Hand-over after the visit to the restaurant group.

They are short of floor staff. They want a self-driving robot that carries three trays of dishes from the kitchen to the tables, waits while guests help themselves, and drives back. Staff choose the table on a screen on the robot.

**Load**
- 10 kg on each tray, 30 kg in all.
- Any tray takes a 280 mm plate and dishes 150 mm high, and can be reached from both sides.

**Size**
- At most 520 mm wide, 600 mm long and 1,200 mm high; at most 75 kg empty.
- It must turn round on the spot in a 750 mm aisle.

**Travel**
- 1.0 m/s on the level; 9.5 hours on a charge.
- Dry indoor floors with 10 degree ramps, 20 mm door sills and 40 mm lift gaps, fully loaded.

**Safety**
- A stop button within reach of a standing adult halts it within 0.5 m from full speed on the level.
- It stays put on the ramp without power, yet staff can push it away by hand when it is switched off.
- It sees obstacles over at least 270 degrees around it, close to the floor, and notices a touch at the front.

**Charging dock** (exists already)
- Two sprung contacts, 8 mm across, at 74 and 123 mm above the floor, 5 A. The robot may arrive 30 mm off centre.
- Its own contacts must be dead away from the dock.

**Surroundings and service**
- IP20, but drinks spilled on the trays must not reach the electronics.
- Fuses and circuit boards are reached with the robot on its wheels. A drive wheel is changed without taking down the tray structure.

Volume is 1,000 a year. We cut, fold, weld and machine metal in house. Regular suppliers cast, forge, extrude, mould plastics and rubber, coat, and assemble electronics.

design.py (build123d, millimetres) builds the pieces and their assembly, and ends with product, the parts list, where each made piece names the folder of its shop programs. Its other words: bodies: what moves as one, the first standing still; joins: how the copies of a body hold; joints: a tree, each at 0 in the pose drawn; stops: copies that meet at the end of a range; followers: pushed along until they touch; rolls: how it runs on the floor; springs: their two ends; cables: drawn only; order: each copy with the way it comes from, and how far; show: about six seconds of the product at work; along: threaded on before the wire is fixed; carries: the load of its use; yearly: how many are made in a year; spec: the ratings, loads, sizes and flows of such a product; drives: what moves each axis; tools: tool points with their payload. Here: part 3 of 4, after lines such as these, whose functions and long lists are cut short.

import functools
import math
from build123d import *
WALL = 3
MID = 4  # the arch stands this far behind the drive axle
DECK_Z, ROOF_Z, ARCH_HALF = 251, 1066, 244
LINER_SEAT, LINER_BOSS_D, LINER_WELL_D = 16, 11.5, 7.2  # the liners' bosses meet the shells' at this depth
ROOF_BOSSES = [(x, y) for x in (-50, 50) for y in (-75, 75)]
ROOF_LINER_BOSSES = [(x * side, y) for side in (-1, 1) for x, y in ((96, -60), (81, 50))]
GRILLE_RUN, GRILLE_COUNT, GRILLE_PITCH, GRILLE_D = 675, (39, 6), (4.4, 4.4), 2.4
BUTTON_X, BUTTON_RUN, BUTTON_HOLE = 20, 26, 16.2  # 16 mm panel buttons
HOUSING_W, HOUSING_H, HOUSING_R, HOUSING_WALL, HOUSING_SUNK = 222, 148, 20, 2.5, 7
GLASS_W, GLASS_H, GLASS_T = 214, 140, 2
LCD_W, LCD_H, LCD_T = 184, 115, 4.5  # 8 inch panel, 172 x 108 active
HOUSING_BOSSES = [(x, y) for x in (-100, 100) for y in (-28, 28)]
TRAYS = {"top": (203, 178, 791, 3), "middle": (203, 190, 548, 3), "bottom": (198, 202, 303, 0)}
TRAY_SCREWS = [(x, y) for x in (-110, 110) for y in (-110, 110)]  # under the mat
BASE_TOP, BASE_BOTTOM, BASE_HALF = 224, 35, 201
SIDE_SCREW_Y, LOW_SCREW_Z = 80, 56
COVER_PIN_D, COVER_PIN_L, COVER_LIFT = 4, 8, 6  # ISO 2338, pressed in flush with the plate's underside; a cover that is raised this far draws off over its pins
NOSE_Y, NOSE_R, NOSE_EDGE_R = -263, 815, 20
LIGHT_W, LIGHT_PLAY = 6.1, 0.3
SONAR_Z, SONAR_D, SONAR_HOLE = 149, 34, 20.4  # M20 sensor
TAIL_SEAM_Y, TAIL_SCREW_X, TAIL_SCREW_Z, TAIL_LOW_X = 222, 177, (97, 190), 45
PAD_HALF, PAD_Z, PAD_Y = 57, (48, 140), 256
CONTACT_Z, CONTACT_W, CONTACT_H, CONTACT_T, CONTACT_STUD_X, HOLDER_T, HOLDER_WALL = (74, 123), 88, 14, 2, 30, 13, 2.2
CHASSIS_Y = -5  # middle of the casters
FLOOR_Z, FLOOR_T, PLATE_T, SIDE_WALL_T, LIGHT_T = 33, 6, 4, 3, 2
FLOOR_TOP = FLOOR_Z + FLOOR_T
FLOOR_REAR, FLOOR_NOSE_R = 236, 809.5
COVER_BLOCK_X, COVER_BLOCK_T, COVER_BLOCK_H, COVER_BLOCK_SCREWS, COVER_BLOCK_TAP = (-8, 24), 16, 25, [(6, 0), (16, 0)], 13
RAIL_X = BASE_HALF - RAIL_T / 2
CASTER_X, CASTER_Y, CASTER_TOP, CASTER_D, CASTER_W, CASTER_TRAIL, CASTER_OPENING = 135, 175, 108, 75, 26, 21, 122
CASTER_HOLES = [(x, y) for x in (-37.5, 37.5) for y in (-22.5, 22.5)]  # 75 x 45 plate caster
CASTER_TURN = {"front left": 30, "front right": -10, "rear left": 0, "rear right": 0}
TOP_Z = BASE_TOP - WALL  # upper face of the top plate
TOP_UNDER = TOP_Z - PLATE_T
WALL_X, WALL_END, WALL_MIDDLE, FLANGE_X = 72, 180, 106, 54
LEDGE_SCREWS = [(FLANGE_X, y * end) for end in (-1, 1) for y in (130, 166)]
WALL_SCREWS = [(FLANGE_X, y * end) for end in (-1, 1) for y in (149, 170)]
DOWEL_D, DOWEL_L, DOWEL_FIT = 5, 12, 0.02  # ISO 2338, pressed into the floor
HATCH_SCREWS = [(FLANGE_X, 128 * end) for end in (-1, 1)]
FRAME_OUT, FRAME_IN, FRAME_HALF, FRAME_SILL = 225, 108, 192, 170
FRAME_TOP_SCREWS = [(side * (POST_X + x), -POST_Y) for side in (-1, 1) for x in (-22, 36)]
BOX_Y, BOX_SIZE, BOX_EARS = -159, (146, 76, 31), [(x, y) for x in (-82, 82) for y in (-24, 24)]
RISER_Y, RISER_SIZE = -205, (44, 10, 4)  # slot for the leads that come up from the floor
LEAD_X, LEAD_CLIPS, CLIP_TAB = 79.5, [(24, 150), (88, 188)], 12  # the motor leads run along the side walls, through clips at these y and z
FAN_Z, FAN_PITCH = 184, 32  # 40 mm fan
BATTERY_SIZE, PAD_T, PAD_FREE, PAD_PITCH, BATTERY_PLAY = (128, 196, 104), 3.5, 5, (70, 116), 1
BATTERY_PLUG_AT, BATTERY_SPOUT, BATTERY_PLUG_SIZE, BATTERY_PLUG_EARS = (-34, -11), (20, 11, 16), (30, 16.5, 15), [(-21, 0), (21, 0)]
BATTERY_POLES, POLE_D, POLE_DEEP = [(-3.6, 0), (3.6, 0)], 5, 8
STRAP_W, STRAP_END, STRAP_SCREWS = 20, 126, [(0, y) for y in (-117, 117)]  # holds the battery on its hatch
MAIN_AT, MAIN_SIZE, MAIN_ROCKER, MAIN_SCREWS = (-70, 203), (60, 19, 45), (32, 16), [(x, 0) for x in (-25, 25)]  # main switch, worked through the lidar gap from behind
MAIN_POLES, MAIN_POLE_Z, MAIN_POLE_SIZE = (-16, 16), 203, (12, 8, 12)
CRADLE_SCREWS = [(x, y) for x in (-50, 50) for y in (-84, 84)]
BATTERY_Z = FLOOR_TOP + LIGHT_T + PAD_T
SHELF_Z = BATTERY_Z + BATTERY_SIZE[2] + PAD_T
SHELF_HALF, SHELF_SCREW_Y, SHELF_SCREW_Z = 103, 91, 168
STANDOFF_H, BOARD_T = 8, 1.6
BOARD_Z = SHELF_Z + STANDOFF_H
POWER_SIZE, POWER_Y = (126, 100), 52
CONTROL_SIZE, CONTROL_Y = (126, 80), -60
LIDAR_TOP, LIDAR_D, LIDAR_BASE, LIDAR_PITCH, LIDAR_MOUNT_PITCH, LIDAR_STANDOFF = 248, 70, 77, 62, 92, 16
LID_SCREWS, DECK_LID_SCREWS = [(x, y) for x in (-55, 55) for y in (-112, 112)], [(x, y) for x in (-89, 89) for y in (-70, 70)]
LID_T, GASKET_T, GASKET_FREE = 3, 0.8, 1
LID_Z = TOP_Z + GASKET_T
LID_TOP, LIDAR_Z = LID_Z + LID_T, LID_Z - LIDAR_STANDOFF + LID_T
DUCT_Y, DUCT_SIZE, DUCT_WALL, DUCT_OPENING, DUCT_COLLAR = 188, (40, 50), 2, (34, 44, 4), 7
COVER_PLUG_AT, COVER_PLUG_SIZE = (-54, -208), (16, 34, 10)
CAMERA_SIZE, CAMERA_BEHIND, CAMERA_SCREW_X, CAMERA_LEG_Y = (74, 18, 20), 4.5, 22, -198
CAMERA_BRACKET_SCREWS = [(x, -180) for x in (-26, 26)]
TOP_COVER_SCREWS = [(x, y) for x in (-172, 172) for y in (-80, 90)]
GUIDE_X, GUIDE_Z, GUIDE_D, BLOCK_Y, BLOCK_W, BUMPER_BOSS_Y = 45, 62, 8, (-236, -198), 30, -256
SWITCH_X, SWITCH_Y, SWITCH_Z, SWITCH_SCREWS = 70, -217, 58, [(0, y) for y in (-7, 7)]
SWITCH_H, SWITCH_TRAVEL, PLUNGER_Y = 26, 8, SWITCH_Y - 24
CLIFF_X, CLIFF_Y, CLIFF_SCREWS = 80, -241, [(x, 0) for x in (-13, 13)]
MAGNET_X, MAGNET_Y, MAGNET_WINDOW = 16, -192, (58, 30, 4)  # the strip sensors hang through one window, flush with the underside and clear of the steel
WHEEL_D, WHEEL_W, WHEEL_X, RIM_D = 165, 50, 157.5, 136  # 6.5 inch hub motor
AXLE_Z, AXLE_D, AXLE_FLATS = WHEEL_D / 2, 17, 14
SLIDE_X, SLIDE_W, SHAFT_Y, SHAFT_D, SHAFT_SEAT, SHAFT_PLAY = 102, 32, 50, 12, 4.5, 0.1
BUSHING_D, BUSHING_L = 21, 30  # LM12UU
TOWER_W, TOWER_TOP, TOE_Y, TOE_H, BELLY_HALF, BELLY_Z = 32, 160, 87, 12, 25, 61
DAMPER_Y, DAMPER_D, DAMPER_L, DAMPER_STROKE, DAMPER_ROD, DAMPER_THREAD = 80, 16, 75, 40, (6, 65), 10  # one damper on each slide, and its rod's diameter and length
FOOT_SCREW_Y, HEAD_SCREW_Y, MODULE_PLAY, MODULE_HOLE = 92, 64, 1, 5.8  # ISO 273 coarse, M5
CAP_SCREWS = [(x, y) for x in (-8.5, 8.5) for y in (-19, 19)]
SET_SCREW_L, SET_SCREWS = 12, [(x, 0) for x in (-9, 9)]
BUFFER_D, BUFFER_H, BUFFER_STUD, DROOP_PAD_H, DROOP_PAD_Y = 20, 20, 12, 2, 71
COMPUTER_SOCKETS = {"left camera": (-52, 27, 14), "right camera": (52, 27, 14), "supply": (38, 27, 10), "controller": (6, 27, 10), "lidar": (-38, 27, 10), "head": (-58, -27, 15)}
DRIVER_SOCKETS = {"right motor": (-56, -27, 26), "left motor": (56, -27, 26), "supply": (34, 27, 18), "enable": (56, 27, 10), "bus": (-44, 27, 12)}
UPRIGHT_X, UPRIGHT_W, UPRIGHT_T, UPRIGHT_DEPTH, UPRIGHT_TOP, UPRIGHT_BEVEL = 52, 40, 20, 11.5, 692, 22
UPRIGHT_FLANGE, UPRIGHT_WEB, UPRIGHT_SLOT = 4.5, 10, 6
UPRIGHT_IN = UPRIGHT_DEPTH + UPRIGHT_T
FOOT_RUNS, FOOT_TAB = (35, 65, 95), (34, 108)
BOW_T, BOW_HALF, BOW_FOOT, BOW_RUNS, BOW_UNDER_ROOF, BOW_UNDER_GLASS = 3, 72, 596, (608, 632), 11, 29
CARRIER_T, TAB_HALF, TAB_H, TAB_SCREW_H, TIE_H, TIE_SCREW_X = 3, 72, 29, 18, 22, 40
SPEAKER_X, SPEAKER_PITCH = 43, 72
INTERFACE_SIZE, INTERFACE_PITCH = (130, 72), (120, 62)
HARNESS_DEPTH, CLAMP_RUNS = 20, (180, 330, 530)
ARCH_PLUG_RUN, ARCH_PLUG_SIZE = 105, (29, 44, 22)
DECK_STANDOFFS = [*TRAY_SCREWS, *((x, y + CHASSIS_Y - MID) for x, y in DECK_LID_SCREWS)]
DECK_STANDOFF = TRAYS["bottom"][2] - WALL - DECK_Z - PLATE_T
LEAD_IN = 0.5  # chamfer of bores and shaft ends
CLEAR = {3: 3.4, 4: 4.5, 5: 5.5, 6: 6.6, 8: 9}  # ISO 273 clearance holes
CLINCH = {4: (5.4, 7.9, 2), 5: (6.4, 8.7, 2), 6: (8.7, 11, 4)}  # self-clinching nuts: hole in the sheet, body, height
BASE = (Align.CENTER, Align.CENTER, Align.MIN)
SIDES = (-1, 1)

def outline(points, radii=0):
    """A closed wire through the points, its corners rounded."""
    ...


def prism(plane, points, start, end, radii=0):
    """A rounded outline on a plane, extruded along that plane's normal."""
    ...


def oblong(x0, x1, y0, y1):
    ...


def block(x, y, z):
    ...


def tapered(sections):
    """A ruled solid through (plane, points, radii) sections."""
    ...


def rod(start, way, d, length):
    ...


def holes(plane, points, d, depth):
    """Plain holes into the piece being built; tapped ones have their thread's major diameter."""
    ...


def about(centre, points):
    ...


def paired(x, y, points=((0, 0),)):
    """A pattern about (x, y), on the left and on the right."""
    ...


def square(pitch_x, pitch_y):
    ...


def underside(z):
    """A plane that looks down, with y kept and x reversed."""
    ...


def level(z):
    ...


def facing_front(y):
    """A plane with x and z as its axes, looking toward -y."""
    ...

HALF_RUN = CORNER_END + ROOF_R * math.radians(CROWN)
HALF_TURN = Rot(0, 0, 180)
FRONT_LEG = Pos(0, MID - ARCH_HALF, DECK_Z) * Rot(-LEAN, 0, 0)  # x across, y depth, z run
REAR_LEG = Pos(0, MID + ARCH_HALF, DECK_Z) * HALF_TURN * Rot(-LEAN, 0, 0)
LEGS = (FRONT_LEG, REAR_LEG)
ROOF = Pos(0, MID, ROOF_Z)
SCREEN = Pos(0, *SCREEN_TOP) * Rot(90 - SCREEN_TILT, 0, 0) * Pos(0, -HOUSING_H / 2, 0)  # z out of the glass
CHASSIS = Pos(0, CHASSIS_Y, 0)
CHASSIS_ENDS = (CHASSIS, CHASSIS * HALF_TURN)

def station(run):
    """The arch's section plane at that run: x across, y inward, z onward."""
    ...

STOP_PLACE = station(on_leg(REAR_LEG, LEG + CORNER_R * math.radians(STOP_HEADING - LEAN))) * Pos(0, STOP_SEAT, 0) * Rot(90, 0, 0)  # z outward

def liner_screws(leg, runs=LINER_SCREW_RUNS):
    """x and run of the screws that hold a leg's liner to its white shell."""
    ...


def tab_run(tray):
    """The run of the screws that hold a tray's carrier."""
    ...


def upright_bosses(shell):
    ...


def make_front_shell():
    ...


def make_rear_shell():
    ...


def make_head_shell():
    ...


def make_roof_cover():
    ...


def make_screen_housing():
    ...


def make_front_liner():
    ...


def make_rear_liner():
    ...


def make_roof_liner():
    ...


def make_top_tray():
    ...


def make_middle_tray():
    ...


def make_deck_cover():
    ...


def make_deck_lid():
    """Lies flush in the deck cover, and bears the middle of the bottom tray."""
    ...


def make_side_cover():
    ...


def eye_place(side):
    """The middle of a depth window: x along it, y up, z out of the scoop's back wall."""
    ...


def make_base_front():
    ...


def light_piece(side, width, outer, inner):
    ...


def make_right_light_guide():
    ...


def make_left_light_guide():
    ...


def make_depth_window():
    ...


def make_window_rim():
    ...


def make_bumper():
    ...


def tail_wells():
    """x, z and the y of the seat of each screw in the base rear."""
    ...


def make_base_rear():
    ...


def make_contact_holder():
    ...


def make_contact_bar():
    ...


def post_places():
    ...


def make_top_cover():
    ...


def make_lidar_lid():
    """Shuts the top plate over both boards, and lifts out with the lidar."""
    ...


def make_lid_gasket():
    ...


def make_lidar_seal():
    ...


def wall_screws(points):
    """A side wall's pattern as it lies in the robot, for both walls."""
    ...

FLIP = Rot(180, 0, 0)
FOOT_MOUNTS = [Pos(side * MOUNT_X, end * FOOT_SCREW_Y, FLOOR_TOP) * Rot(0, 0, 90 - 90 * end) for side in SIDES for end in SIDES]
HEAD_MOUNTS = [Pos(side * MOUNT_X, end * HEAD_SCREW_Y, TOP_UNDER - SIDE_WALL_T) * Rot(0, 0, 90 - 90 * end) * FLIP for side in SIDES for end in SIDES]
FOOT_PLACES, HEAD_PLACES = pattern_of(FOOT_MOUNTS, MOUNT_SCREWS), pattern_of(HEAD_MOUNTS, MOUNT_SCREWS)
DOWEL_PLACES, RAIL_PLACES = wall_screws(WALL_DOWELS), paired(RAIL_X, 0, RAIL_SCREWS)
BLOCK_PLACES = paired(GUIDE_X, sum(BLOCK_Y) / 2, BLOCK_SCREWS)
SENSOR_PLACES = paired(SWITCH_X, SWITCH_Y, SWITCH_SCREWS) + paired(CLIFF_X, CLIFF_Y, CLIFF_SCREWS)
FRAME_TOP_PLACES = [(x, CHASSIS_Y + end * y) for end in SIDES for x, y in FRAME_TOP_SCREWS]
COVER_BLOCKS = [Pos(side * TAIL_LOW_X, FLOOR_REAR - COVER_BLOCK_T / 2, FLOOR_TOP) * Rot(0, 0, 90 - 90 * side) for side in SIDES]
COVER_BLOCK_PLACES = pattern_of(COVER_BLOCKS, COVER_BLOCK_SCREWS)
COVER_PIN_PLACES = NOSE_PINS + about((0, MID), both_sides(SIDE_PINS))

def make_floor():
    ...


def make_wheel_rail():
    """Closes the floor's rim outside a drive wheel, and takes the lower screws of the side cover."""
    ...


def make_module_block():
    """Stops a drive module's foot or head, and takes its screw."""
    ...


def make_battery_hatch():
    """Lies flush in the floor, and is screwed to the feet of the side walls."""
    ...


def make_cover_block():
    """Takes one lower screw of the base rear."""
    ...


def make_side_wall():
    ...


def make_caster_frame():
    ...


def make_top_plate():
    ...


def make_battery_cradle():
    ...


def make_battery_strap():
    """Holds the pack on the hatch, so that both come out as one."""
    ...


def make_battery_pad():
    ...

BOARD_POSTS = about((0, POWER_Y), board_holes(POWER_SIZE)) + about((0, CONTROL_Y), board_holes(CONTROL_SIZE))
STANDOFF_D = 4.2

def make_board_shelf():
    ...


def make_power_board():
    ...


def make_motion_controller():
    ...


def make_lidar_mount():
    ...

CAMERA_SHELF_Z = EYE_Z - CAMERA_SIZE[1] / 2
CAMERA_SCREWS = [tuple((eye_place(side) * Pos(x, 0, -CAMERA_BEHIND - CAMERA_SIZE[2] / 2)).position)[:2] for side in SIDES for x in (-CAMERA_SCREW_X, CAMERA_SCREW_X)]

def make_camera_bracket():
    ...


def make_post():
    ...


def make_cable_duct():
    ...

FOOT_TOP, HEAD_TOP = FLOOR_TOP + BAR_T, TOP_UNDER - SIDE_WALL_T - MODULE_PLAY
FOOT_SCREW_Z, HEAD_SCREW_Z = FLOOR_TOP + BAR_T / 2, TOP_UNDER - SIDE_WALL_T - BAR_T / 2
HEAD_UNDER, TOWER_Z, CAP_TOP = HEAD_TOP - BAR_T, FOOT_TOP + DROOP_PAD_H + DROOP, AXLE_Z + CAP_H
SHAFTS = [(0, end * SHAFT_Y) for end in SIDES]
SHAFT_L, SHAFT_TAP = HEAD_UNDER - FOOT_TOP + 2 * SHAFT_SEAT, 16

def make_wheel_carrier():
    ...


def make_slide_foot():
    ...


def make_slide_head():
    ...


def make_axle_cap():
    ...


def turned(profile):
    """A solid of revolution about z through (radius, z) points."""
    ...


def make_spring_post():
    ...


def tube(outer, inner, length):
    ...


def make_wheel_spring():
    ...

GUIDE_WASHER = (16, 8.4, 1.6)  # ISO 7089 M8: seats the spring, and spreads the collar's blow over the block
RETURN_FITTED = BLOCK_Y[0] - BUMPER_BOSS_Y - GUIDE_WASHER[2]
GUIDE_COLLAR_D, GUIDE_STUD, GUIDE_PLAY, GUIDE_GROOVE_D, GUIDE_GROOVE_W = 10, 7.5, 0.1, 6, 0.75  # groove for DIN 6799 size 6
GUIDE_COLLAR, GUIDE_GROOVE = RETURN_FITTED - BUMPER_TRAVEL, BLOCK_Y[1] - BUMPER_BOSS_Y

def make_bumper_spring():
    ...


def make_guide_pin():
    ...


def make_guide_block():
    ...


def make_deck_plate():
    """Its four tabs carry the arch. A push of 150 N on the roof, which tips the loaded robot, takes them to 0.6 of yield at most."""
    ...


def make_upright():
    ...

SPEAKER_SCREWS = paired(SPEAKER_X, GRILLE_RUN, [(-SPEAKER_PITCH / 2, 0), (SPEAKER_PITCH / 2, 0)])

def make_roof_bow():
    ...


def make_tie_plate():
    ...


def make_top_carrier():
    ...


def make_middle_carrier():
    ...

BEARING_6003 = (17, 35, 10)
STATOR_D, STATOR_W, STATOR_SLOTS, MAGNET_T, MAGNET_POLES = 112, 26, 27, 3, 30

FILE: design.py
AXLE_END = LEAD_X - 4.5 - WHEEL_X  # the hub motor's z runs outward along its axle; its lead leaves through a slot in this end


def make_hub_stator():
    with BuildPart() as stator:
        add(rod((0, 0, AXLE_END), (0, 0, 1), AXLE_D, WHEEL_W / 2 - 1 - AXLE_END))
        add([block((-10, 10), (side * AXLE_FLATS / 2, side * 10), (AXLE_END, SLIDE_X + SLIDE_W / 2 + 1 - WHEEL_X)) for side in SIDES], mode=Mode.SUBTRACT)
        add(rod((0, 0, 6), (0, 0, 1), 76, 4))
        Cylinder(14, 20)
        with BuildSketch():
            Circle(STATOR_D / 2)
            Circle(36, mode=Mode.SUBTRACT)
            with PolarLocations(STATOR_D / 2 - 7, STATOR_SLOTS):
                Rectangle(16, 5, mode=Mode.SUBTRACT)
        extrude(amount=STATOR_W / 2, both=True)
    return stator.part


def make_hub_winding():
    with BuildPart() as winding:
        for end in SIDES:  # the end turns, and a bundle in each slot
            with BuildSketch(level(end * STATOR_W / 2)):
                Circle(STATOR_D / 2 - 2)
                Circle(STATOR_D / 2 - 15, mode=Mode.SUBTRACT)
            extrude(amount=end * 4)
        with PolarLocations(STATOR_D / 2 - 8.5, STATOR_SLOTS):
            Box(12, 4.6, STATOR_W)
    return winding.part

def make_hub_brake():
    """Coil, springs, armature and two friction discs in one ring"""
    return turned([(14, -13.5), (25, -13.5), (25, -19), (39, -19), (39, -13.5), (35.5, -13.5), (35.5, -10.5), (33, -10.5), (33, -8), (35.5, -8), (35.5, 6), (14, 6)])


def make_hub_encoder():
    return tube(48, AXLE_D, 1.6)


def make_hub_bearing():
    bore, outside, width = BEARING_6003
    return turned([(bore / 2, 0), (11.4, 0), (11.4, 0.6), (14.6, 0.6), (14.6, 0), (outside / 2 - 0.05, 0), (outside / 2 - 0.05, width), (14.6, width), (14.6, width - 0.6),
                   (11.4, width - 0.6), (11.4, width), (bore / 2, width)])


def make_hub_rotor():
    rim, half, iron, seat = RIM_D / 2, WHEEL_W / 2, STATOR_D / 2 + 0.6 + MAGNET_T, BEARING_6003[1] / 2
    outside = [(9.5, -half - 2), (22, -half - 2), (26, 1 - half), (rim - 6, 1 - half), (rim, 2 - half), (rim, half - 2), (rim - 6, half), (34, half + 3), (0, half + 4)]
    inside = [(0, half), (seat, half), (seat, half - 11), (22, half - 11), (24, half - 4), (iron, half - 5), (iron, 5 - half), (24, 5 - half), (22, 11 - half), (seat, 11 - half),
              (seat, 0.5 - half), (9.5, 0.5 - half)]
    return turned(outside + inside)


def make_hub_magnets():
    inner = STATOR_D / 2 + 0.6
    with BuildPart() as magnets:
        with BuildSketch():
            Circle(inner + MAGNET_T)
            Circle(inner, mode=Mode.SUBTRACT)
            with PolarLocations(inner, MAGNET_POLES):
                Rectangle(2 * MAGNET_T - 1.5, 1, mode=Mode.SUBTRACT)
        extrude(amount=STATOR_W / 2, both=True)
    return magnets.part


def make_tyre():
    rim, tread, half = RIM_D / 2, WHEEL_D / 2, WHEEL_W / 2
    with BuildPart() as tyre:
        with BuildSketch(Plane.XZ):
            add(Face(outline(oblong(rim, tread, -half, half), [0, 9, 9, 0])))
            with Locations(*[(tread, z) for z in (-11, -4, 4, 11)]):
                Circle(1, mode=Mode.SUBTRACT)
        revolve(axis=Axis.Z)
    return tyre.part


def make_caster_plate():
    with BuildPart() as plate:
        with BuildSketch(level(CASTER_TOP)):
            RectangleRounded(95, 68, 6)
        extrude(amount=-3)
        holes(level(CASTER_TOP), CASTER_HOLES, CLEAR[6], 3)
        add(turned([(0, 105), (29, 105), (29, 101), (26, 98), (6, 98), (6, 89.8), (12, 89.8), (12, 87), (0, 87)]))  # upper race and king pin
    return plate.part


def make_caster_fork():
    axle, cheek = CASTER_D / 2, CASTER_W / 2 + 1
    with BuildPart() as fork:
        add(turned([(6.1, 90), (31, 90), (31, 95), (28, 97.9), (6.1, 97.9)]))
        for side in SIDES:
            add(prism(Plane.YZ, [(-24, 91), (CASTER_TRAIL - 7, axle - 11), (CASTER_TRAIL + 13, axle - 11), (25, 91)], *sorted((side * cheek, side * (cheek + 3))), [0, 8, 8, 0]))
            add(rod((side * (cheek + 3), CASTER_TRAIL, axle), (side, 0, 0), 13, 2))
        add(rod((-cheek, CASTER_TRAIL, axle), (1, 0, 0), 8, 2 * cheek))
    return fork.part


def make_caster_wheel():
    r, half = CASTER_D / 2, CASTER_W / 2
    with BuildPart() as wheel:
        with BuildSketch(Plane.XZ):
            add(Face(outline(oblong(4.05, r, -half, half), [0, 9, 9, 0])))
            with Locations((18, -half), (18, half)):
                Rectangle(14, 6, mode=Mode.SUBTRACT)
        revolve(axis=Axis.Z)
    return wheel.part


def make_slide_shaft():
    r, top = SHAFT_D / 2, SHAFT_L
    return turned([(3, 0), (r - LEAD_IN, 0), (r, LEAD_IN), (r, top - LEAD_IN), (r - LEAD_IN, top), (3, top), (3, top - SHAFT_TAP), (0, top - SHAFT_TAP), (0, SHAFT_TAP), (3, SHAFT_TAP)])


def make_slide_bushing():
    r, seat = SHAFT_D / 2 + 0.02, BUSHING_D / 2 - 0.015  # set in the carrier with retaining compound
    return turned([(r, 0), (seat - LEAD_IN, 0), (seat, LEAD_IN), (seat, BUSHING_L - LEAD_IN), (seat - LEAD_IN, BUSHING_L), (r, BUSHING_L)])


def parallel_pin(d, length):
    """ISO 2338, its ends chamfered by a tenth of its diameter."""
    r, lead = d / 2, d / 10
    return turned([(0, 0), (r - lead, 0), (r, lead), (r, length - lead), (r - lead, length), (0, length)])


def make_dowel():
    return parallel_pin(DOWEL_D, DOWEL_L)


def make_cover_pin():
    return parallel_pin(COVER_PIN_D, COVER_PIN_L)


def make_bump_buffer():
    return turned([(0, -BUFFER_STUD), (3, -BUFFER_STUD), (3, 0), (BUFFER_D / 2, 0), (BUFFER_D / 2, BUFFER_H), (0, BUFFER_H)])


def make_damper_tube():
    """Hangs from z = 0 by its tapped end."""
    r, bore, room = DAMPER_D / 2, DAMPER_ROD[0] / 2 + 0.1, DAMPER_STROKE - DAMPER_L
    return turned([(2.5, 0), (r - 1, 0), (r, -1), (r, 1 - DAMPER_L), (r - 1, -DAMPER_L), (bore, -DAMPER_L), (bore, room), (0, room), (0, -DAMPER_THREAD), (2.5, -DAMPER_THREAD)])


def make_damper_rod():
    with BuildPart() as piece:
        with BuildSketch():
            RegularPolygon(4, 6, major_radius=False)
        extrude(amount=5)
        Cylinder(DAMPER_ROD[0] / 2, DAMPER_ROD[1], align=BASE)
        add(rod((0, 0, 0), (0, 0, -1), 5, DAMPER_THREAD))
    return piece.part


def make_droop_pad():
    return turned([(0, 0), (0, -DROOP_PAD_H), (5, -DROOP_PAD_H), (6, 0)])


def make_lead_clip():
    """An open saddle on a tab, which points along y."""
    eye = LEAD_X - WALL_X
    with BuildPart() as clip:
        Box(10, 12, eye + 4, align=BASE)
        add(block((-5, 5), (0, CLIP_TAB + 4), (0, 2)))
        add(rod((-5, 0, eye), (1, 0, 0), 7.2, 10), mode=Mode.SUBTRACT)
        add(block((-5, 5), (-2.6, 2.6), (eye, eye + 4)), mode=Mode.SUBTRACT)
        holes(level(0), [(0, CLIP_TAB)], CLEAR[3], 2)
    return clip.part


def inline_plug(width, length, height):
    """A keyed plug and its socket, mated and latched, on an adhesive mount."""
    with BuildPart() as pair:
        Box(width, length, 2, align=BASE)
        add(block((-width / 2, width / 2), (-length / 2, 0), (0, height)))
        add(block((1 - width / 2, width / 2 - 1), (0, length / 2), (0, height - 1)))
        add(block((-3, 3), (-length / 4, length / 4), (0, height + 1.5)))
    return pair.part


def make_battery_plug():
    width, length, _ = BATTERY_PLUG_SIZE
    with BuildPart() as plug:
        Box(width + 22, length - 6, 2, align=BASE)
        Box(*BATTERY_PLUG_SIZE, align=BASE)
        mouth = [(level(z), oblong(-BATTERY_SPOUT[0] / 2 - out, BATTERY_SPOUT[0] / 2 + out, -BATTERY_SPOUT[1] / 2 - out, BATTERY_SPOUT[1] / 2 + out), 0) for z, out in ((0, 2), (3, 0.3), (12, 0.3))]
        add(tapered(mouth), mode=Mode.SUBTRACT)
        holes(level(0), BATTERY_PLUG_EARS, CLEAR[3], 2)
        holes(level(0), BATTERY_POLES, POLE_D, BATTERY_PLUG_SIZE[2])
    return plug.part


def make_battery_pin():
    r, tip = POLE_D / 2, BATTERY_Z + BATTERY_SIZE[2] + BATTERY_SPOUT[2] - POLE_DEEP + 1 - SHELF_Z - LIGHT_T
    return turned([(0, tip), (r - 1, tip), (r, tip + 2), (r, BATTERY_PLUG_SIZE[2]), (0, BATTERY_PLUG_SIZE[2])])


def edge_grommet(width, length, radius, flange=2):
    """A rubber rim for an opening in plate: a flange, a neck and a barb."""
    with BuildPart() as grommet:
        for z, grow, height in ((-flange, 2, flange), (0, 0, PLATE_T), (PLATE_T, 0.5, 1.5)):
            with BuildSketch(level(z)):
                RectangleRounded(width + 2 * grow, length + 2 * grow, radius + grow)
                RectangleRounded(width - 3, length - 3, radius - 1.5, mode=Mode.SUBTRACT)
            extrude(amount=height)
    return grommet.part


def make_cable_clamp():
    eye = HARNESS_DEPTH - WALL
    with BuildPart() as clamp:
        Box(26, 20, 2, align=BASE)
        Box(20, 10, eye + 4.5, align=BASE)
        with Locations((0, 0, eye)):
            Box(16.4, 10, 5, mode=Mode.SUBTRACT)
        with Locations((0, 0, 2)):
            Box(16.4, 10, eye - 6.5, align=BASE, mode=Mode.SUBTRACT)
    return clamp.part


LUG_T, LUG_L, LUG_BARREL = 0.8, 18, 4.6


def make_cable_lug():
    with BuildPart() as lug:
        with BuildSketch():
            Circle(4)
            Rectangle(LUG_L - 6, 4, align=(Align.MAX, Align.CENTER))
            Circle(2.15, mode=Mode.SUBTRACT)
        extrude(amount=LUG_T)
        add(rod((-LUG_L, 0, LUG_BARREL / 2 + 0.1), (1, 0, 0), LUG_BARREL, 8))
    return lug.part


def make_battery():
    with BuildPart() as battery:
        Box(*BATTERY_SIZE, align=BASE)
        fillet(battery.edges(), 4)
        with Locations((*BATTERY_PLUG_AT, BATTERY_SIZE[2])):
            Box(*BATTERY_SPOUT, align=BASE)
        chamfer(battery.edges().group_by(Axis.Z)[-1], 1)
        holes(level(BATTERY_SIZE[2] + BATTERY_SPOUT[2]), about(BATTERY_PLUG_AT, BATTERY_POLES), POLE_D, POLE_DEEP)
    return battery.part


def make_main_switch():
    """Hangs from z = 0; its flat rocker is drawn switched on, and its terminals look forward."""
    (width, length, height), (half, side) = MAIN_SIZE, (size / 2 for size in MAIN_ROCKER)
    flush = BASE_TOP - TOP_UNDER
    with BuildPart() as switch:
        add(block((-width / 2, width / 2), (-length / 2, length / 2), (-height, 0)))
        add(prism(Plane.XZ, [(-half, 0), (half, 0), (half, flush + 1), (0, flush - 1), (-half, flush - 1)], -side, side))
        with Locations(*[(x, -(length + MAIN_POLE_SIZE[1]) / 2, MAIN_POLE_Z - TOP_UNDER) for x in MAIN_POLES]):
            Box(*MAIN_POLE_SIZE)
        holes(level(0), MAIN_SCREWS, 3, 7)
    return switch.part


def electronics_box(sockets):
    """A finned case on two mounting ears, with sockets (x, y, width) on its lid."""
    w, d, h = BOX_SIZE
    with BuildPart() as case:
        Box(w + 32, d - 12, 2, align=BASE)
        Box(w, d, h - 6, align=BASE)
        with Locations((0, 0, h - 6)), GridLocations(6, 0, 23, 1):
            Box(2, 30, 6, align=BASE)
        for x, y, width in sockets:
            with Locations((x, y, h - 6)):
                Box(width, 10, 6, align=BASE)
        holes(level(0), BOX_EARS, CLEAR[4], 2)
    return case.part


def make_navigation_computer():
    return electronics_box(list(COMPUTER_SOCKETS.values()))


def make_motor_driver():
    return electronics_box(list(DRIVER_SOCKETS.values()))


def make_fan():
    with BuildPart() as fan:
        with BuildSketch():
            RectangleRounded(40, 40, 3)
            Circle(18.5, mode=Mode.SUBTRACT)
            Circle(10)
            with PolarLocations(14, 7):
                Rectangle(10.5, 3, rotation=25)
        extrude(amount=10)
        holes(level(0), square(FAN_PITCH, FAN_PITCH), CLEAR[3], 10)
    return fan.part


def make_lidar():
    shoulder = TOP_Z - 0.5 - LIDAR_Z
    with BuildPart() as lidar:
        with BuildSketch():
            RectangleRounded(LIDAR_BASE, LIDAR_BASE, 9)
        extrude(amount=shoulder)
        Cylinder(LIDAR_D / 2, LIDAR_TOP - LIDAR_Z, align=BASE)
        fillet(lidar.edges().sort_by(Axis.Z)[-1], 7)
        holes(level(0), square(LIDAR_PITCH, LIDAR_PITCH), 3, 7)
    return lidar.part


def make_depth_camera():
    w, h, d = CAMERA_SIZE
    with BuildPart() as camera:
        with BuildSketch():
            RectangleRounded(w, h, 5)
        extrude(amount=-d)
        holes(level(0), [(x, 0) for x in (-22, 0, 22)], 8, 1)
        holes(Plane.XZ.offset(h / 2), paired(CAMERA_SCREW_X, -d / 2), 3, 6)
    return camera.part


def make_ultrasonic_sensor():
    r = SONAR_D / 2
    return turned([(0, 1), (7, 1), (8, 2.5), (11, 2.5), (12, 1.5), (13, 3), (r - 1.5, 3), (r, 1.5), (r, 0), (10, 0), (10, -24), (0, -24)])


def make_switch_body():
    with BuildPart() as body:
        Box(13, 30, SWITCH_H, align=BASE)
        add(rod((0, -15, SWITCH_Z - FLOOR_TOP), (0, 1, 0), 6.2, 16), mode=Mode.SUBTRACT)
        holes(level(0), SWITCH_SCREWS, 3, 7)
    return body.part


def make_switch_plunger():
    return turned([(0, 0), (3, 0), (3, 17), (0, 17)])


def make_cliff_sensor():
    with BuildPart() as sensor:
        Box(33, 11, 13, align=BASE)
        holes(level(0), paired(2.6, 0), 4.4, 2)
        holes(level(0), CLIFF_SCREWS, 3, 7)
    return sensor.part


def make_magnetic_sensor():
    with BuildPart() as sensor:
        Box(20, MAGNET_WINDOW[1] + 14, 3, align=BASE)
        chamfer(sensor.edges().group_by(Axis.Z)[-1], 1)
        add(block((-10, 10), (-5, 5), (-FLOOR_T, 0)))  # the sensing head
    return sensor.part


def make_right_led_strip():
    return light_piece(1, LIGHT_W - 1, 2.2, 4)


def make_left_led_strip():
    with BuildPart() as strip:
        add(mirror(make_right_led_strip(), about=Plane.YZ, mode=Mode.PRIVATE))
    return strip.part


def make_display():
    with BuildPart() as display:
        with BuildSketch():
            RectangleRounded(GLASS_W, GLASS_H, HOUSING_R - 4)
        extrude(amount=-GLASS_T)
        with Locations((0, 0, -GLASS_T - LCD_T)):
            Box(LCD_W, LCD_H, LCD_T, align=BASE)
    return display.part


def make_interface_board():
    with BuildPart() as board:
        Box(*INTERFACE_SIZE, BOARD_T, align=BASE)
        for x, y, size in ((-12, 0, (34, 30, 7)), (32, -2, (30, 32, 3)), (0, 30, (50, 10, 8)), (0, -32, (56, 6, 5)), (-46, 0, (6, 30, 2.5))):  # heat sink, modem, sockets
            with Locations((x, y, BOARD_T)):
                Box(*size, align=BASE)
        holes(level(0), square(*INTERFACE_PITCH), 3.2, BOARD_T)
    return board.part


def make_speaker():
    with BuildPart() as speaker:
        with BuildSketch():
            SlotOverall(SPEAKER_PITCH + 8, 10)
        extrude(amount=2)
        with BuildSketch():
            RectangleRounded(SPEAKER_PITCH - 10, 27, 5)
        extrude(amount=10)
        with BuildSketch(level(10)):
            SlotOverall(52, 20)
        extrude(amount=-1.5, mode=Mode.SUBTRACT)
        holes(level(0), paired(SPEAKER_PITCH / 2, 0), CLEAR[3], 2)
    return speaker.part


def make_antenna():
    with BuildPart() as antenna:
        Box(40, 15, 1, align=BASE)
    return antenna.part


def make_stop_button():
    return turned([(0, 28), (10, 27.3), (15, 25), (16, 23), (16, 17), (11, 13), (11, 5), (14.5, 4), (14.5, 0), (11, 0), (11, -12), (10.4, -12), (10.4, -44), (0, -44)])


def make_stop_button_nut():
    return tube(28, 22, 5)


def make_push_button():
    return turned([(0, 1.2), (6, 1.2), (6, 0.8), (6.6, 0.8), (6.6, 1.8), (8.4, 1.8), (9.5, 0), (8, 0), (8, -16), (7, -16), (7, -26), (0, -26)])


def make_deck_standoff():
    with BuildPart() as standoff:
        with BuildSketch():
            RegularPolygon(4, 6, major_radius=False)
        extrude(amount=DECK_STANDOFF)
        add(rod((0, 0, 0), (0, 0, -1), 4, PLATE_T))
        holes(level(DECK_STANDOFF), [(0, 0)], 4, 10)
    return standoff.part


# ---------------------------------------------------------------- standard parts
HEADS = {"ISO7380": {4: (7.6, 2.2), 6: (10.5, 3.3), 8: (14, 4.4)}, "ISO4762": {5: (8.5, 5), 6: (10, 6)}, "ISO7045": {3: (5.6, 2.4)}, "TAPPING": {3.5: (6.6, 2.9)}}
KEYS, KEY_STEP = {3: 2, 3.5: 2, 4: 2.5, 5: 3, 6: 4, 8: 5}, {"ISO4762": 1, "ISO4026": -1}


@functools.cache
def screw(name):
    """A screw by its standard's name, such as "ISO7380 M6x20"."""
    standard, size = name.split()
    d, length = map(float, size.lstrip("M").split("x"))
    shank = [(0, -length), (0.4 * d, -length), (d / 2, 0.1 * d - length)]
    if standard == "ISO10642":
        top, head = 0, [(d / 2, -0.62 * d), (1.12 * d, 0), (0, 0)]
    elif standard == "ISO4026":
        top, head = 0, [(d / 2, 0), (0, 0)]
    else:
        across, top = HEADS[standard][d]
        crown = [(across / 2, top - 0.5), (across / 2 - 0.5, top)] if standard == "ISO4762" else [(across / 2, 0.15 * top), (0.4 * across, 0.65 * top), (0.26 * across, top)]
        head = [(d / 2, 0), (across / 2, 0), *crown, (0, top)]
    with BuildPart() as piece:
        add(turned(shank + head))
        with BuildSketch(level(top)):
            RegularPolygon((KEYS[d] + KEY_STEP.get(standard, 0)) / 2, 6, major_radius=False)
        extrude(amount=-0.4 * d, mode=Mode.SUBTRACT)
    return piece.part


def nut(d, across, height):
    with BuildPart() as piece:
        with BuildSketch():
            RegularPolygon(across / 2, 6, major_radius=False)
            Circle(d / 2, mode=Mode.SUBTRACT)
        extrude(amount=height)
    return piece.part


@functools.cache
def clinch_nut(d):
    shank, body, height = CLINCH[d]
    return turned([(d / 2, -0.9), (shank / 2, -0.9), (shank / 2, 0), (body / 2, 0), (body / 2, height), (d / 2, height)])


def make_insert():
    return turned([(2, -8), (2.44, -8), (2.52, 0), (2, 0)])


def make_stud():
    return turned([(0, 0), (2, 0), (2, 24.5), (1.5, 25), (0, 25)])


def e_clip(groove, outside, thickness):
    with BuildPart() as clip:
        with BuildSketch():
            Circle(outside / 2)
            Circle(groove / 2, mode=Mode.SUBTRACT)
            with Locations((outside / 2, 0)):
                Rectangle(outside, 0.85 * groove, mode=Mode.SUBTRACT)
        extrude(amount=thickness)
    return clip.part


# ---------------------------------------------------------------- where the copies lie
def at(plane, points, frame=Location()):
    """Places on a plane, their z along its normal."""
    return [frame * plane.location * Pos(*point) for point in points]


def outward(side, x):
    """A plane across x that looks out to that side."""
    return Plane(origin=(side * x, 0, 0), x_dir=(0, 1, 0), z_dir=(side, 0, 0))


def across(side, x, y, z):
    """A place whose z points out to that side."""
    return Pos(side * x, y, z) * Rot(0, side * 90, 0)


def toward_rear(x, y, z):
    return Pos(x, y, z) * Rot(-90, 0, 0)


def toward_front(x, y, z):
    return Pos(x, y, z) * Rot(90, 0, 0)


SIDE_NAMES = ("left", "right")
WALLS = (CHASSIS * HALF_TURN, CHASSIS)
SLIDES = [Pos(side * SLIDE_X, 0, 0) for side in SIDES]
HUBS = [across(side, WHEEL_X, 0, AXLE_Z) for side in SIDES]
SHAFT_PLACES = paired(SLIDE_X, 0, SHAFTS)
LEAD_CLIP_PLACES = [Pos(side * WALL_X, y, z) * Rot(0, 0, side * 90) * Rot(90, 0, 0) for side in SIDES for y, z in LEAD_CLIPS]
BATTERY_PLUG = CHASSIS * Pos(*BATTERY_PLUG_AT, SHELF_Z + LIGHT_T)
COVER_PLUGS = [end * Pos(*COVER_PLUG_AT, CASTER_TOP + PLATE_T) * Rot(0, 0, 90) for end in CHASSIS_ENDS]
CASTERS = {f"{end} {side}": Pos(way * CASTER_X, CHASSIS_Y + along * CASTER_Y, 0) for end, along in (("front", -1), ("rear", 1)) for side, way in zip(SIDE_NAMES, SIDES)}
FORKS = {name: place * Rot(0, 0, CASTER_TURN[name]) for name, place in CASTERS.items()}
CASTER_WHEELS = {name: place * across(1, 0, CASTER_TRAIL, CASTER_D / 2) for name, place in FORKS.items()}
BOXES = [end * Pos(0, BOX_Y, CASTER_TOP + PLATE_T) for end in CHASSIS_ENDS]
POWER_PLACE, CONTROL_PLACE = CHASSIS * Pos(0, POWER_Y, BOARD_Z), CHASSIS * Pos(0, CONTROL_Y, BOARD_Z)
CAMERAS = [eye_place(side) * Pos(0, 0, -CAMERA_BEHIND) for side in SIDES]
SONAR = toward_front(0, NOSE_Y + 1, SONAR_Z)
GUIDES = [toward_rear(side * GUIDE_X, BUMPER_BOSS_Y, GUIDE_Z) for side in SIDES]
CONTACT_FACE = PAD_Y + HOLDER_T - 1 + CONTACT_T
CONTACT_STUDS = [point for z in CONTACT_Z for point in paired(CONTACT_STUD_X, z)]
CONTACT_NUT_H = 3.2
LUGS = [toward_front(CONTACT_STUD_X, PAD_Y - WALL - CONTACT_NUT_H, z) for z in CONTACT_Z]
UPRIGHTS = [leg * Pos(side * UPRIGHT_X, UPRIGHT_DEPTH + UPRIGHT_T / 2, 0) for leg in LEGS for side in SIDES]
TRAY_PLACES = {tray: Pos(0, MID, sizes[2]) for tray, sizes in TRAYS.items()}
TRAY_FLOORS = {tray: TRAY_PLACES[tray] * Pos(0, 0, sizes[3] + WALL) for tray, sizes in TRAYS.items()}
BOW_BACK = SCREEN * Pos(0, 0, -BOW_UNDER_GLASS - BOW_T)
INTERFACE = BOW_BACK * Pos(0, 0, STANDOFF_H)
BUTTONS = [REAR_LEG * toward_front(side * BUTTON_X, 0, BUTTON_RUN) for side in SIDES]
ANTENNAS = [station(HALF_RUN + run) * toward_rear(0, WALL, 0) for run in (-22, 14)]
MAIN_SWITCH = Pos(*MAIN_AT, TOP_UNDER)
SHELL_SCREW_SEAT = UPRIGHT_DEPTH + UPRIGHT_FLANGE  # the shell screws bear inside the uprights


def inward(leg, depth, points):
    """Screw heads that are driven from inside the arch."""
    return [leg * toward_rear(x, depth, run) for x, run in points]


def upright_rows(runs):
    return [point for run in runs for point in paired(UPRIGHT_X, run)]


# name: standard and size, places
SCREWS = {
    "Cap screw": ("ISO4762 M6x35", at(level(CAP_TOP), paired(SLIDE_X, 0, CAP_SCREWS))),
    "Axle set screw": (f"ISO4026 M6x{SET_SCREW_L}", at(level(AXLE_Z + AXLE_FLATS / 2 + SET_SCREW_L), paired(SLIDE_X, 0, SET_SCREWS))),
    "Lower shaft screw": ("ISO10642 M6x20", [Pos(x, y, FLOOR_TOP) * FLIP for x, y in SHAFT_PLACES]),
    "Upper shaft screw": ("ISO10642 M6x20", at(level(HEAD_TOP), SHAFT_PLACES)),
    "Slide foot screw": ("ISO10642 M5x16", at(underside(FLOOR_Z), FOOT_PLACES)),
    "Slide head screw": ("ISO10642 M5x16", at(level(TOP_Z), HEAD_PLACES)),
    "Module screw": ("ISO4762 M5x40", [across(side, SLIDE_X + SLIDE_W / 2, end * y, z) for side in SIDES for y, z in ((FOOT_SCREW_Y, FOOT_SCREW_Z), (HEAD_SCREW_Y, HEAD_SCREW_Z)) for end in SIDES]),
    "Damper screw": ("ISO10642 M5x20", at(level(HEAD_TOP), paired(SLIDE_X, DAMPER_Y))),
    "Rail screw": ("ISO4762 M5x30", at(level(FLOOR_TOP + COVER_BLOCK_H), RAIL_PLACES)),
    "Main switch screw": ("ISO10642 M3x10", at(level(PLATE_T), MAIN_SCREWS, MAIN_SWITCH)),
    "Strap screw": ("ISO7380 M4x8", at(level(FLOOR_TOP + LIGHT_T), STRAP_SCREWS, CHASSIS)),
    "Lid screw": ("ISO10642 M4x8", at(level(LID_TOP), LID_SCREWS, CHASSIS)),
    "Deck lid screw": ("ISO10642 M4x10", at(level(TRAYS["bottom"][2]), DECK_LID_SCREWS, CHASSIS)),
    "Lead clip screw": ("ISO7045 M3x5", [place * Pos(0, CLIP_TAB, 2) for place in LEAD_CLIP_PLACES]),
    "Battery plug screw": ("ISO7045 M3x5", at(level(2), BATTERY_PLUG_EARS, BATTERY_PLUG)),
    "Hatch screw": ("ISO10642 M5x12", at(underside(FLOOR_Z), wall_screws(HATCH_SCREWS))),
    "Block screw": ("ISO10642 M4x16", at(underside(FLOOR_Z), BLOCK_PLACES)),
    "Cover block screw": ("ISO10642 M4x14", [Pos(x, y, FLOOR_Z) * FLIP for x, y in COVER_BLOCK_PLACES]),
    "Sensor screw": ("ISO10642 M3x12", at(underside(FLOOR_Z), SENSOR_PLACES)),
    "Cradle screw": ("ISO10642 M3x6", at(level(FLOOR_TOP + LIGHT_T), CRADLE_SCREWS, CHASSIS)),
    "Spring post screw": ("ISO10642 M6x25", at(level(HEAD_TOP), paired(SLIDE_X, 0))),
    "Fan screw": ("ISO7045 M3x14", at(outward(1, WALL_X + 10), about((0, FAN_Z), square(FAN_PITCH, FAN_PITCH)), CHASSIS)),
    "Wall screw": ("ISO10642 M5x12", at(underside(FLOOR_Z), wall_screws(WALL_SCREWS))),
    "Caster screw": ("ISO7380 M6x12", [place for caster in CASTERS.values() for place in at(underside(CASTER_TOP - 3), CASTER_HOLES, caster)]),
    "Ledge screw": ("ISO10642 M5x10", at(level(CASTER_TOP + PLATE_T), wall_screws(LEDGE_SCREWS))),
    "Board screw": ("ISO7045 M3x6", at(level(BOARD_Z + BOARD_T), BOARD_POSTS, CHASSIS)),
    "Shelf screw": ("ISO7380 M4x8", [place for wall in WALLS for place in at(outward(1, WALL_X), paired(SHELF_SCREW_Y, SHELF_SCREW_Z), wall)]),
    "Box screw": ("ISO7380 M4x8", [place for box in BOXES for place in at(level(2), BOX_EARS, box)]),
    "Lidar screw": ("ISO7045 M3x8", at(underside(LIDAR_Z - CARRIER_T), square(LIDAR_PITCH, LIDAR_PITCH))),
    "Lidar mount screw": ("ISO10642 M3x10", at(level(LID_TOP), square(LIDAR_MOUNT_PITCH, LIDAR_MOUNT_PITCH))),
    "Camera screw": ("ISO7045 M3x6", at(underside(CAMERA_SHELF_Z - LIGHT_T), CAMERA_SCREWS)),
    "Camera bracket screw": ("ISO10642 M4x8", at(level(TOP_Z), CAMERA_BRACKET_SCREWS)),
    "Lower post screw": ("ISO7380 M8x16", at(underside(TOP_UNDER), post_places())),
    "Top plate screw": ("ISO10642 M5x10", at(level(TOP_Z), FRAME_TOP_PLACES)),
    "Front cover screw": ("ISO7380 M4x8", at(facing_front(CHASSIS_Y - FRAME_OUT - WALL), paired(TAIL_SCREW_X, TAIL_SCREW_Z[0]))),
    "Rear cover screw": ("ISO7380 M4x8", [toward_rear(x, seat + WALL, z) for x, z, seat in tail_wells() if z != LOW_SCREW_Z]),
    "Lower cover screw": ("ISO7380 M4x10", [*(across(side, BASE_HALF + WALL, MID + end * SIDE_SCREW_Y, LOW_SCREW_Z) for side in SIDES for end in SIDES),
                                            *(toward_rear(side * TAIL_LOW_X, FLOOR_REAR + WALL, LOW_SCREW_Z) for side in SIDES)]),
    "Top screw": ("ISO10642 M4x8", at(level(BASE_TOP), TOP_COVER_SCREWS)),
    "Upper post screw": ("ISO7380 M8x16", at(level(DECK_Z + PLATE_T), post_places())),
    "Foot screw": ("ISO7380 M6x20", [place for leg in LEGS for place in at(facing_front(UPRIGHT_DEPTH - PLATE_T), upright_rows(FOOT_RUNS), leg)]),
    "Interface screw": ("ISO7045 M3x6", at(level(BOARD_T), square(*INTERFACE_PITCH), INTERFACE)),
    "Speaker screw": ("ISO7045 M3x5", at(facing_front(UPRIGHT_DEPTH - BOW_T - 2), SPEAKER_SCREWS, FRONT_LEG)),
    "Bow screw": ("ISO7380 M6x20", [place for leg in LEGS for place in at(facing_front(UPRIGHT_DEPTH - BOW_T), upright_rows(BOW_RUNS), leg)]),
    "Front shell screw": ("TAPPING 3.5x13", inward(FRONT_LEG, SHELL_SCREW_SEAT, upright_bosses("front") + upright_bosses("head")[:2])),
    "Head shell screw": ("TAPPING 3.5x16", inward(FRONT_LEG, SHELL_SCREW_SEAT, upright_bosses("head")[2:])),
    "Rear shell screw": ("TAPPING 3.5x13", inward(REAR_LEG, SHELL_SCREW_SEAT, upright_bosses("rear"))),
    "Roof screw": ("TAPPING 3.5x10", at(underside(-BOW_UNDER_ROOF - BOW_T), ROOF_BOSSES, ROOF)),
    "Housing screw": ("TAPPING 3.5x13", at(underside(0), HOUSING_BOSSES, BOW_BACK)),

    "Roof liner screw": ("TAPPING 3.5x13", at(underside(-LINER_SEAT - WALL), ROOF_LINER_BOSSES, ROOF)),
    "Tie screw": ("ISO10642 M5x8", [place for leg in LEGS for tray in ("middle", "top") for place in inward(leg, UPRIGHT_IN + PLATE_T, paired(TIE_SCREW_X, tab_run(tray)))]),
    "Liner screw": ("TAPPING 3.5x13", [place for leg in LEGS for place in inward(leg, LINER_SEAT + WALL, liner_screws(leg))]),
    "Carrier screw": ("ISO7380 M6x20", [place for leg in LEGS for place in inward(leg, UPRIGHT_IN + PLATE_T + CARRIER_T, upright_rows((tab_run("middle"), tab_run("top"))))]),
    "Bottom tray screw": ("ISO10642 M4x14", at(level(0), TRAY_SCREWS, TRAY_FLOORS["bottom"])),
    "Tray screw": ("ISO10642 M3x6", [place for tray in ("middle", "top") for place in at(level(0), TRAY_SCREWS, TRAY_FLOORS[tray])]),
}


# name: thread, the copies of sheet that share them, places
CLINCH_NUTS = {
    "Wall nut": (5, ("Side wall-1", "Side wall-2"), [place for wall in WALLS for place in (
        *at(level(FLOOR_TOP + SIDE_WALL_T), WALL_SCREWS + HATCH_SCREWS, wall), *(wall * Pos(*point, CASTER_TOP - SIDE_WALL_T) * FLIP for point in LEDGE_SCREWS))]),
    "Frame nut": (5, ("Caster frame-1", "Caster frame-2"), [place for end in CHASSIS_ENDS for place in at(underside(TOP_UNDER - PLATE_T), FRAME_TOP_SCREWS, end)]),
    "Caster nut": (6, ("Caster frame-1", "Caster frame-2"), [place for caster in CASTERS.values() for place in at(level(CASTER_TOP + PLATE_T), CASTER_HOLES, caster)]),
    "Shelf nut": (4, ("Board shelf-1",), [place * Pos(0, 0, -SIDE_WALL_T - LIGHT_T) * FLIP for place in SCREWS["Shelf screw"][1]]),
    "Camera bracket nut": (4, ("Camera bracket-1",), at(underside(TOP_UNDER - LIGHT_T), CAMERA_BRACKET_SCREWS)),
}


def clinch_nuts(name):
    return copies(clinch_nut(CLINCH_NUTS[name][0]), CLINCH_NUTS[name][2])


def screws(name):
    return copies(screw(SCREWS[name][0]), SCREWS[name][1])


def copies(piece, places):
    return [place * piece for place in places]


if __name__ == "__main__":
    standoff = tube(STANDOFF_D, 3, STANDOFF_H)
    assembly = Compound(children=[
        make_floor(),  # Floor-1
        *copies(make_dowel(), at(level(FLOOR_Z), DOWEL_PLACES)),  # Dowel
        CHASSIS * make_battery_hatch(),  # Battery hatch-1
        *copies(make_cover_block(), COVER_BLOCKS),  # Cover block
        *copies(make_wheel_rail(), at(level(FLOOR_TOP), paired(RAIL_X, 0))),  # Wheel rail
        *copies(make_module_block(), FOOT_MOUNTS + HEAD_MOUNTS),  # Module block
        *copies(make_side_wall(), WALLS),  # Side wall
        *copies(make_caster_frame(), CHASSIS_ENDS),  # Caster frame
        make_top_plate(),  # Top plate-1
        *copies(make_cover_pin(), at(level(TOP_UNDER), COVER_PIN_PLACES)),  # Cover pin
        *copies(make_post(), at(level(TOP_Z), post_places())),  # Post
        Pos(0, DUCT_Y, TOP_Z) * make_cable_duct(),  # Cable duct-1
        *copies(make_lead_clip(), LEAD_CLIP_PLACES),  # Lead clip
        CHASSIS * Pos(0, RISER_Y, CASTER_TOP + PLATE_T) * FLIP * edge_grommet(*RISER_SIZE),  # Riser grommet-1
        *copies(edge_grommet(*DUCT_OPENING, DUCT_COLLAR), [Pos(0, DUCT_Y, TOP_UNDER), Pos(0, DUCT_Y, DECK_Z + PLATE_T) * FLIP]),  # Duct grommet

        *copies(make_slide_foot(), at(level(FLOOR_TOP), paired(SLIDE_X, 0))),  # Slide foot
        *copies(make_slide_shaft(), at(level(FOOT_TOP - SHAFT_SEAT), SHAFT_PLACES)),  # Slide shaft
        *copies(make_slide_head(), [slide * Pos(0, 0, HEAD_TOP) * FLIP for slide in SLIDES]),  # Slide head
        *copies(make_wheel_carrier(), SLIDES),  # Wheel carrier
        *copies(make_slide_bushing(), [Pos(x, y, z) for x, y in SHAFT_PLACES for z in (TOWER_Z, TOWER_TOP - BUSHING_L)]),  # Slide bushing
        *copies(make_axle_cap(), at(level(AXLE_Z), paired(SLIDE_X, 0))),  # Axle cap
        *copies(make_bump_buffer(), at(level(CAP_TOP), paired(SLIDE_X, 0))),  # Bump buffer
        *copies(make_droop_pad(), [slide * Pos(0, end * DROOP_PAD_Y, FOOT_TOP) * FLIP for slide in SLIDES for end in SIDES]),  # Droop pad
        *copies(make_wheel_spring(), at(level(CAP_TOP), paired(SLIDE_X, 0))),  # Wheel spring
        *copies(make_spring_post(), [slide * Pos(0, 0, HEAD_UNDER) * FLIP for slide in SLIDES]),  # Spring post
        *copies(make_damper_tube(), at(level(HEAD_UNDER), paired(SLIDE_X, DAMPER_Y))),  # Damper tube
        *copies(make_damper_rod(), at(level(TOWER_Z + TOE_H), paired(SLIDE_X, DAMPER_Y))),  # Damper rod
        *copies(make_hub_stator(), [hub * Rot(0, 0, 90) for hub in HUBS]),  # Hub stator
        *copies(make_hub_winding(), [hub * Rot(0, 0, 90) for hub in HUBS]),  # Hub winding
        *copies(make_hub_brake(), HUBS),  # Hub brake
        *copies(make_hub_encoder(), [hub * Pos(0, 0, 10) for hub in HUBS]),  # Hub encoder
        *copies(make_hub_bearing(), [hub * Pos(0, 0, z) for hub in HUBS for z in (-24.2, 14.2)]),  # Hub bearing
        *copies(make_hub_rotor(), HUBS),  # Hub rotor
        *copies(make_hub_magnets(), HUBS),  # Hub magnets
        *copies(make_tyre(), HUBS),  # Tyre
        *copies(make_caster_plate(), CASTERS.values()),  # Caster plate
        *copies(make_caster_fork(), FORKS.values()),  # Caster fork
        *copies(make_caster_wheel(), CASTER_WHEELS.values()),  # Caster wheel

        CHASSIS * make_battery_cradle(),  # Battery cradle-1
        *copies(make_battery_pad(), [place for z in (FLOOR_TOP + LIGHT_T, SHELF_Z - PAD_FREE) for place in at(level(z), square(*PAD_PITCH), CHASSIS)]),  # Battery pad
        CHASSIS * Pos(0, 0, BATTERY_Z) * make_battery(),  # Battery-1
        CHASSIS * make_battery_strap(),  # Battery strap-1
        MAIN_SWITCH * make_main_switch(),  # Main switch-1
        CHASSIS * make_board_shelf(),  # Board shelf-1
        BATTERY_PLUG * make_battery_plug(),  # Battery plug-1
        *copies(make_battery_pin(), at(level(0), BATTERY_POLES, BATTERY_PLUG)),  # Battery pin
        COVER_PLUGS[0] * inline_plug(*COVER_PLUG_SIZE),  # Front plug-1
        COVER_PLUGS[1] * inline_plug(*COVER_PLUG_SIZE),  # Charging plug-1
        *copies(standoff, at(level(SHELF_Z), BOARD_POSTS, CHASSIS)),  # Board standoff
        POWER_PLACE * make_power_board(),  # Power board-1
        CONTROL_PLACE * make_motion_controller(),  # Motion controller-1
        BOXES[0] * make_navigation_computer(),  # Navigation computer-1
        BOXES[1] * make_motor_driver(),  # Motor driver-1
        CHASSIS * across(1, WALL_X, 0, FAN_Z) * make_fan(),  # Fan-1
        Pos(0, 0, LIDAR_Z) * make_lidar_mount(),  # Lidar mount-1
        *copies(tube(STANDOFF_D, 3, LIDAR_STANDOFF), at(level(LIDAR_Z - CARRIER_T), square(LIDAR_MOUNT_PITCH, LIDAR_MOUNT_PITCH))),  # Lidar standoff
        Pos(0, 0, LIDAR_Z) * make_lidar(),  # Lidar-1
        make_camera_bracket(),  # Camera bracket-1
        *copies(make_depth_camera(), CAMERAS),  # Depth camera
        *copies(make_cliff_sensor(), at(level(FLOOR_TOP), paired(CLIFF_X, CLIFF_Y))),  # Cliff sensor
        *copies(make_magnetic_sensor(), at(level(FLOOR_TOP), paired(MAGNET_X, MAGNET_Y))),  # Magnetic sensor

        make_bumper(),  # Bumper-1
        *copies(make_insert(), GUIDES),  # Bumper insert
        *copies(make_guide_pin(), GUIDES),  # Guide pin
        *copies(make_bumper_spring(), GUIDES),  # Bumper spring
        *copies(tube(*GUIDE_WASHER), [guide * Pos(0, 0, RETURN_FITTED) for guide in GUIDES]),  # Guide washer
        *copies(e_clip(GUIDE_GROOVE_D, 12, 0.7), [guide * Pos(0, 0, GUIDE_GROOVE) * Rot(0, 0, -90) for guide in GUIDES]),  # Guide clip
        *copies(make_guide_block(), [Pos(side * GUIDE_X, sum(BLOCK_Y) / 2, FLOOR_TOP) * Rot(0, 0, 90 - 90 * side) for side in SIDES]),  # Guide block
        *copies(make_switch_body(), at(level(FLOOR_TOP), paired(SWITCH_X, SWITCH_Y))),  # Bumper switch
        *copies(make_switch_plunger(), [toward_rear(side * SWITCH_X, PLUNGER_Y, SWITCH_Z) for side in SIDES]),  # Switch plunger

        make_base_front(),  # Base front-1
        make_left_light_guide(),  # Left light guide-1
        make_right_light_guide(),  # Right light guide-1
        make_left_led_strip(),  # Left LED strip-1
        make_right_led_strip(),  # Right LED strip-1
        *copies(make_depth_window(), map(eye_place, SIDES)),  # Depth window
        *copies(make_window_rim(), map(eye_place, SIDES)),  # Window rim
        SONAR * make_ultrasonic_sensor(),  # Ultrasonic sensor-1
        SONAR * Pos(0, 0, -WALL) * FLIP * nut(20, 30, 10),  # Ultrasonic sensor nut-1
        make_base_rear(),  # Base rear-1
        *copies(make_contact_holder(), [toward_rear(0, PAD_Y, z) for z in CONTACT_Z]),  # Contact holder
        *copies(make_contact_bar(), [toward_front(0, CONTACT_FACE, z) for z in CONTACT_Z]),  # Contact bar
        *copies(make_stud(), at(facing_front(CONTACT_FACE), CONTACT_STUDS)),  # Contact stud
        *copies(nut(4, 7, CONTACT_NUT_H), at(facing_front(PAD_Y - WALL), CONTACT_STUDS)),  # Contact nut
        *copies(make_cable_lug(), LUGS),  # Cable lug
        *copies(nut(4, 7, CONTACT_NUT_H), [lug * Pos(0, 0, LUG_T) for lug in LUGS]),  # Lug nut
        *copies(make_side_cover(), [Pos(0, MID, 0) * HALF_TURN, Pos(0, MID, 0)]),  # Side cover
        Pos(0, 0, TOP_Z) * make_top_cover(),  # Top cover-1
        CHASSIS * Pos(0, 0, TOP_Z) * make_lid_gasket(),  # Lid gasket-1
        Pos(0, 0, LID_Z) * make_lidar_lid(),  # Lidar lid-1
        Pos(0, 0, LID_TOP) * make_lidar_seal(),  # Lidar seal-1

        Pos(0, MID, 0) * make_deck_plate(),  # Deck plate-1
        *copies(make_deck_standoff(), at(level(DECK_Z + PLATE_T), about((0, MID), DECK_STANDOFFS))),  # Deck standoff
        Pos(0, MID, 0) * make_deck_cover(),  # Deck cover-1
        CHASSIS * Pos(0, 0, TRAYS["bottom"][2] - LID_T) * make_deck_lid(),  # Deck lid-1
        *copies(make_upright(), UPRIGHTS),  # Upright
        ROOF * make_roof_bow(),  # Roof bow-1
        *copies(standoff, at(level(0), square(*INTERFACE_PITCH), BOW_BACK)),  # Interface standoff
        INTERFACE * make_interface_board(),  # Interface board-1
        *copies(make_speaker(), at(facing_front(UPRIGHT_DEPTH - BOW_T), paired(SPEAKER_X, GRILLE_RUN), FRONT_LEG)),  # Speaker
        FRONT_LEG * make_front_shell(),  # Front shell-1
        FRONT_LEG * make_head_shell(),  # Head shell-1
        REAR_LEG * make_rear_shell(),  # Rear shell-1
        *copies(make_cable_clamp(), inward(REAR_LEG, WALL, [(0, run) for run in CLAMP_RUNS])),  # Cable clamp
        inward(REAR_LEG, WALL, [(0, ARCH_PLUG_RUN)])[0] * inline_plug(*ARCH_PLUG_SIZE),  # Arch plug-1
        BUTTONS[0] * make_push_button(),  # Push button-1
        BUTTONS[1] * make_push_button(),  # Release button-1
        *copies(nut(16, 24, 8), [button * Pos(0, 0, -WALL) * FLIP * Rot(0, 0, 90) for button in BUTTONS]),  # Push button nut
        ROOF * make_roof_cover(),  # Roof cover-1
        STOP_PLACE * make_stop_button(),  # Stop button-1
        STOP_PLACE * Pos(0, 0, -WALL) * FLIP * make_stop_button_nut(),  # Stop button nut-1
        *copies(make_antenna(), ANTENNAS),  # Antenna
        SCREEN * make_screen_housing(),  # Screen housing-1
        SCREEN * make_display(),  # Display-1
        *copies(make_tie_plate(), [place for leg in LEGS for place in inward(leg, UPRIGHT_IN, [(0, tab_run("middle")), (0, tab_run("top"))])]),  # Tie plate
        ROOF * make_roof_liner(),  # Roof liner-1
        FRONT_LEG * make_front_liner(),  # Front liner-1
        REAR_LEG * make_rear_liner(),  # Rear liner-1
        TRAY_PLACES["top"] * make_top_carrier(),  # Top carrier-1
        TRAY_PLACES["middle"] * make_middle_carrier(),  # Middle carrier-1
        TRAY_PLACES["top"] * make_top_tray(),  # Top tray-1
        TRAY_PLACES["middle"] * make_middle_tray(),  # Middle tray-1
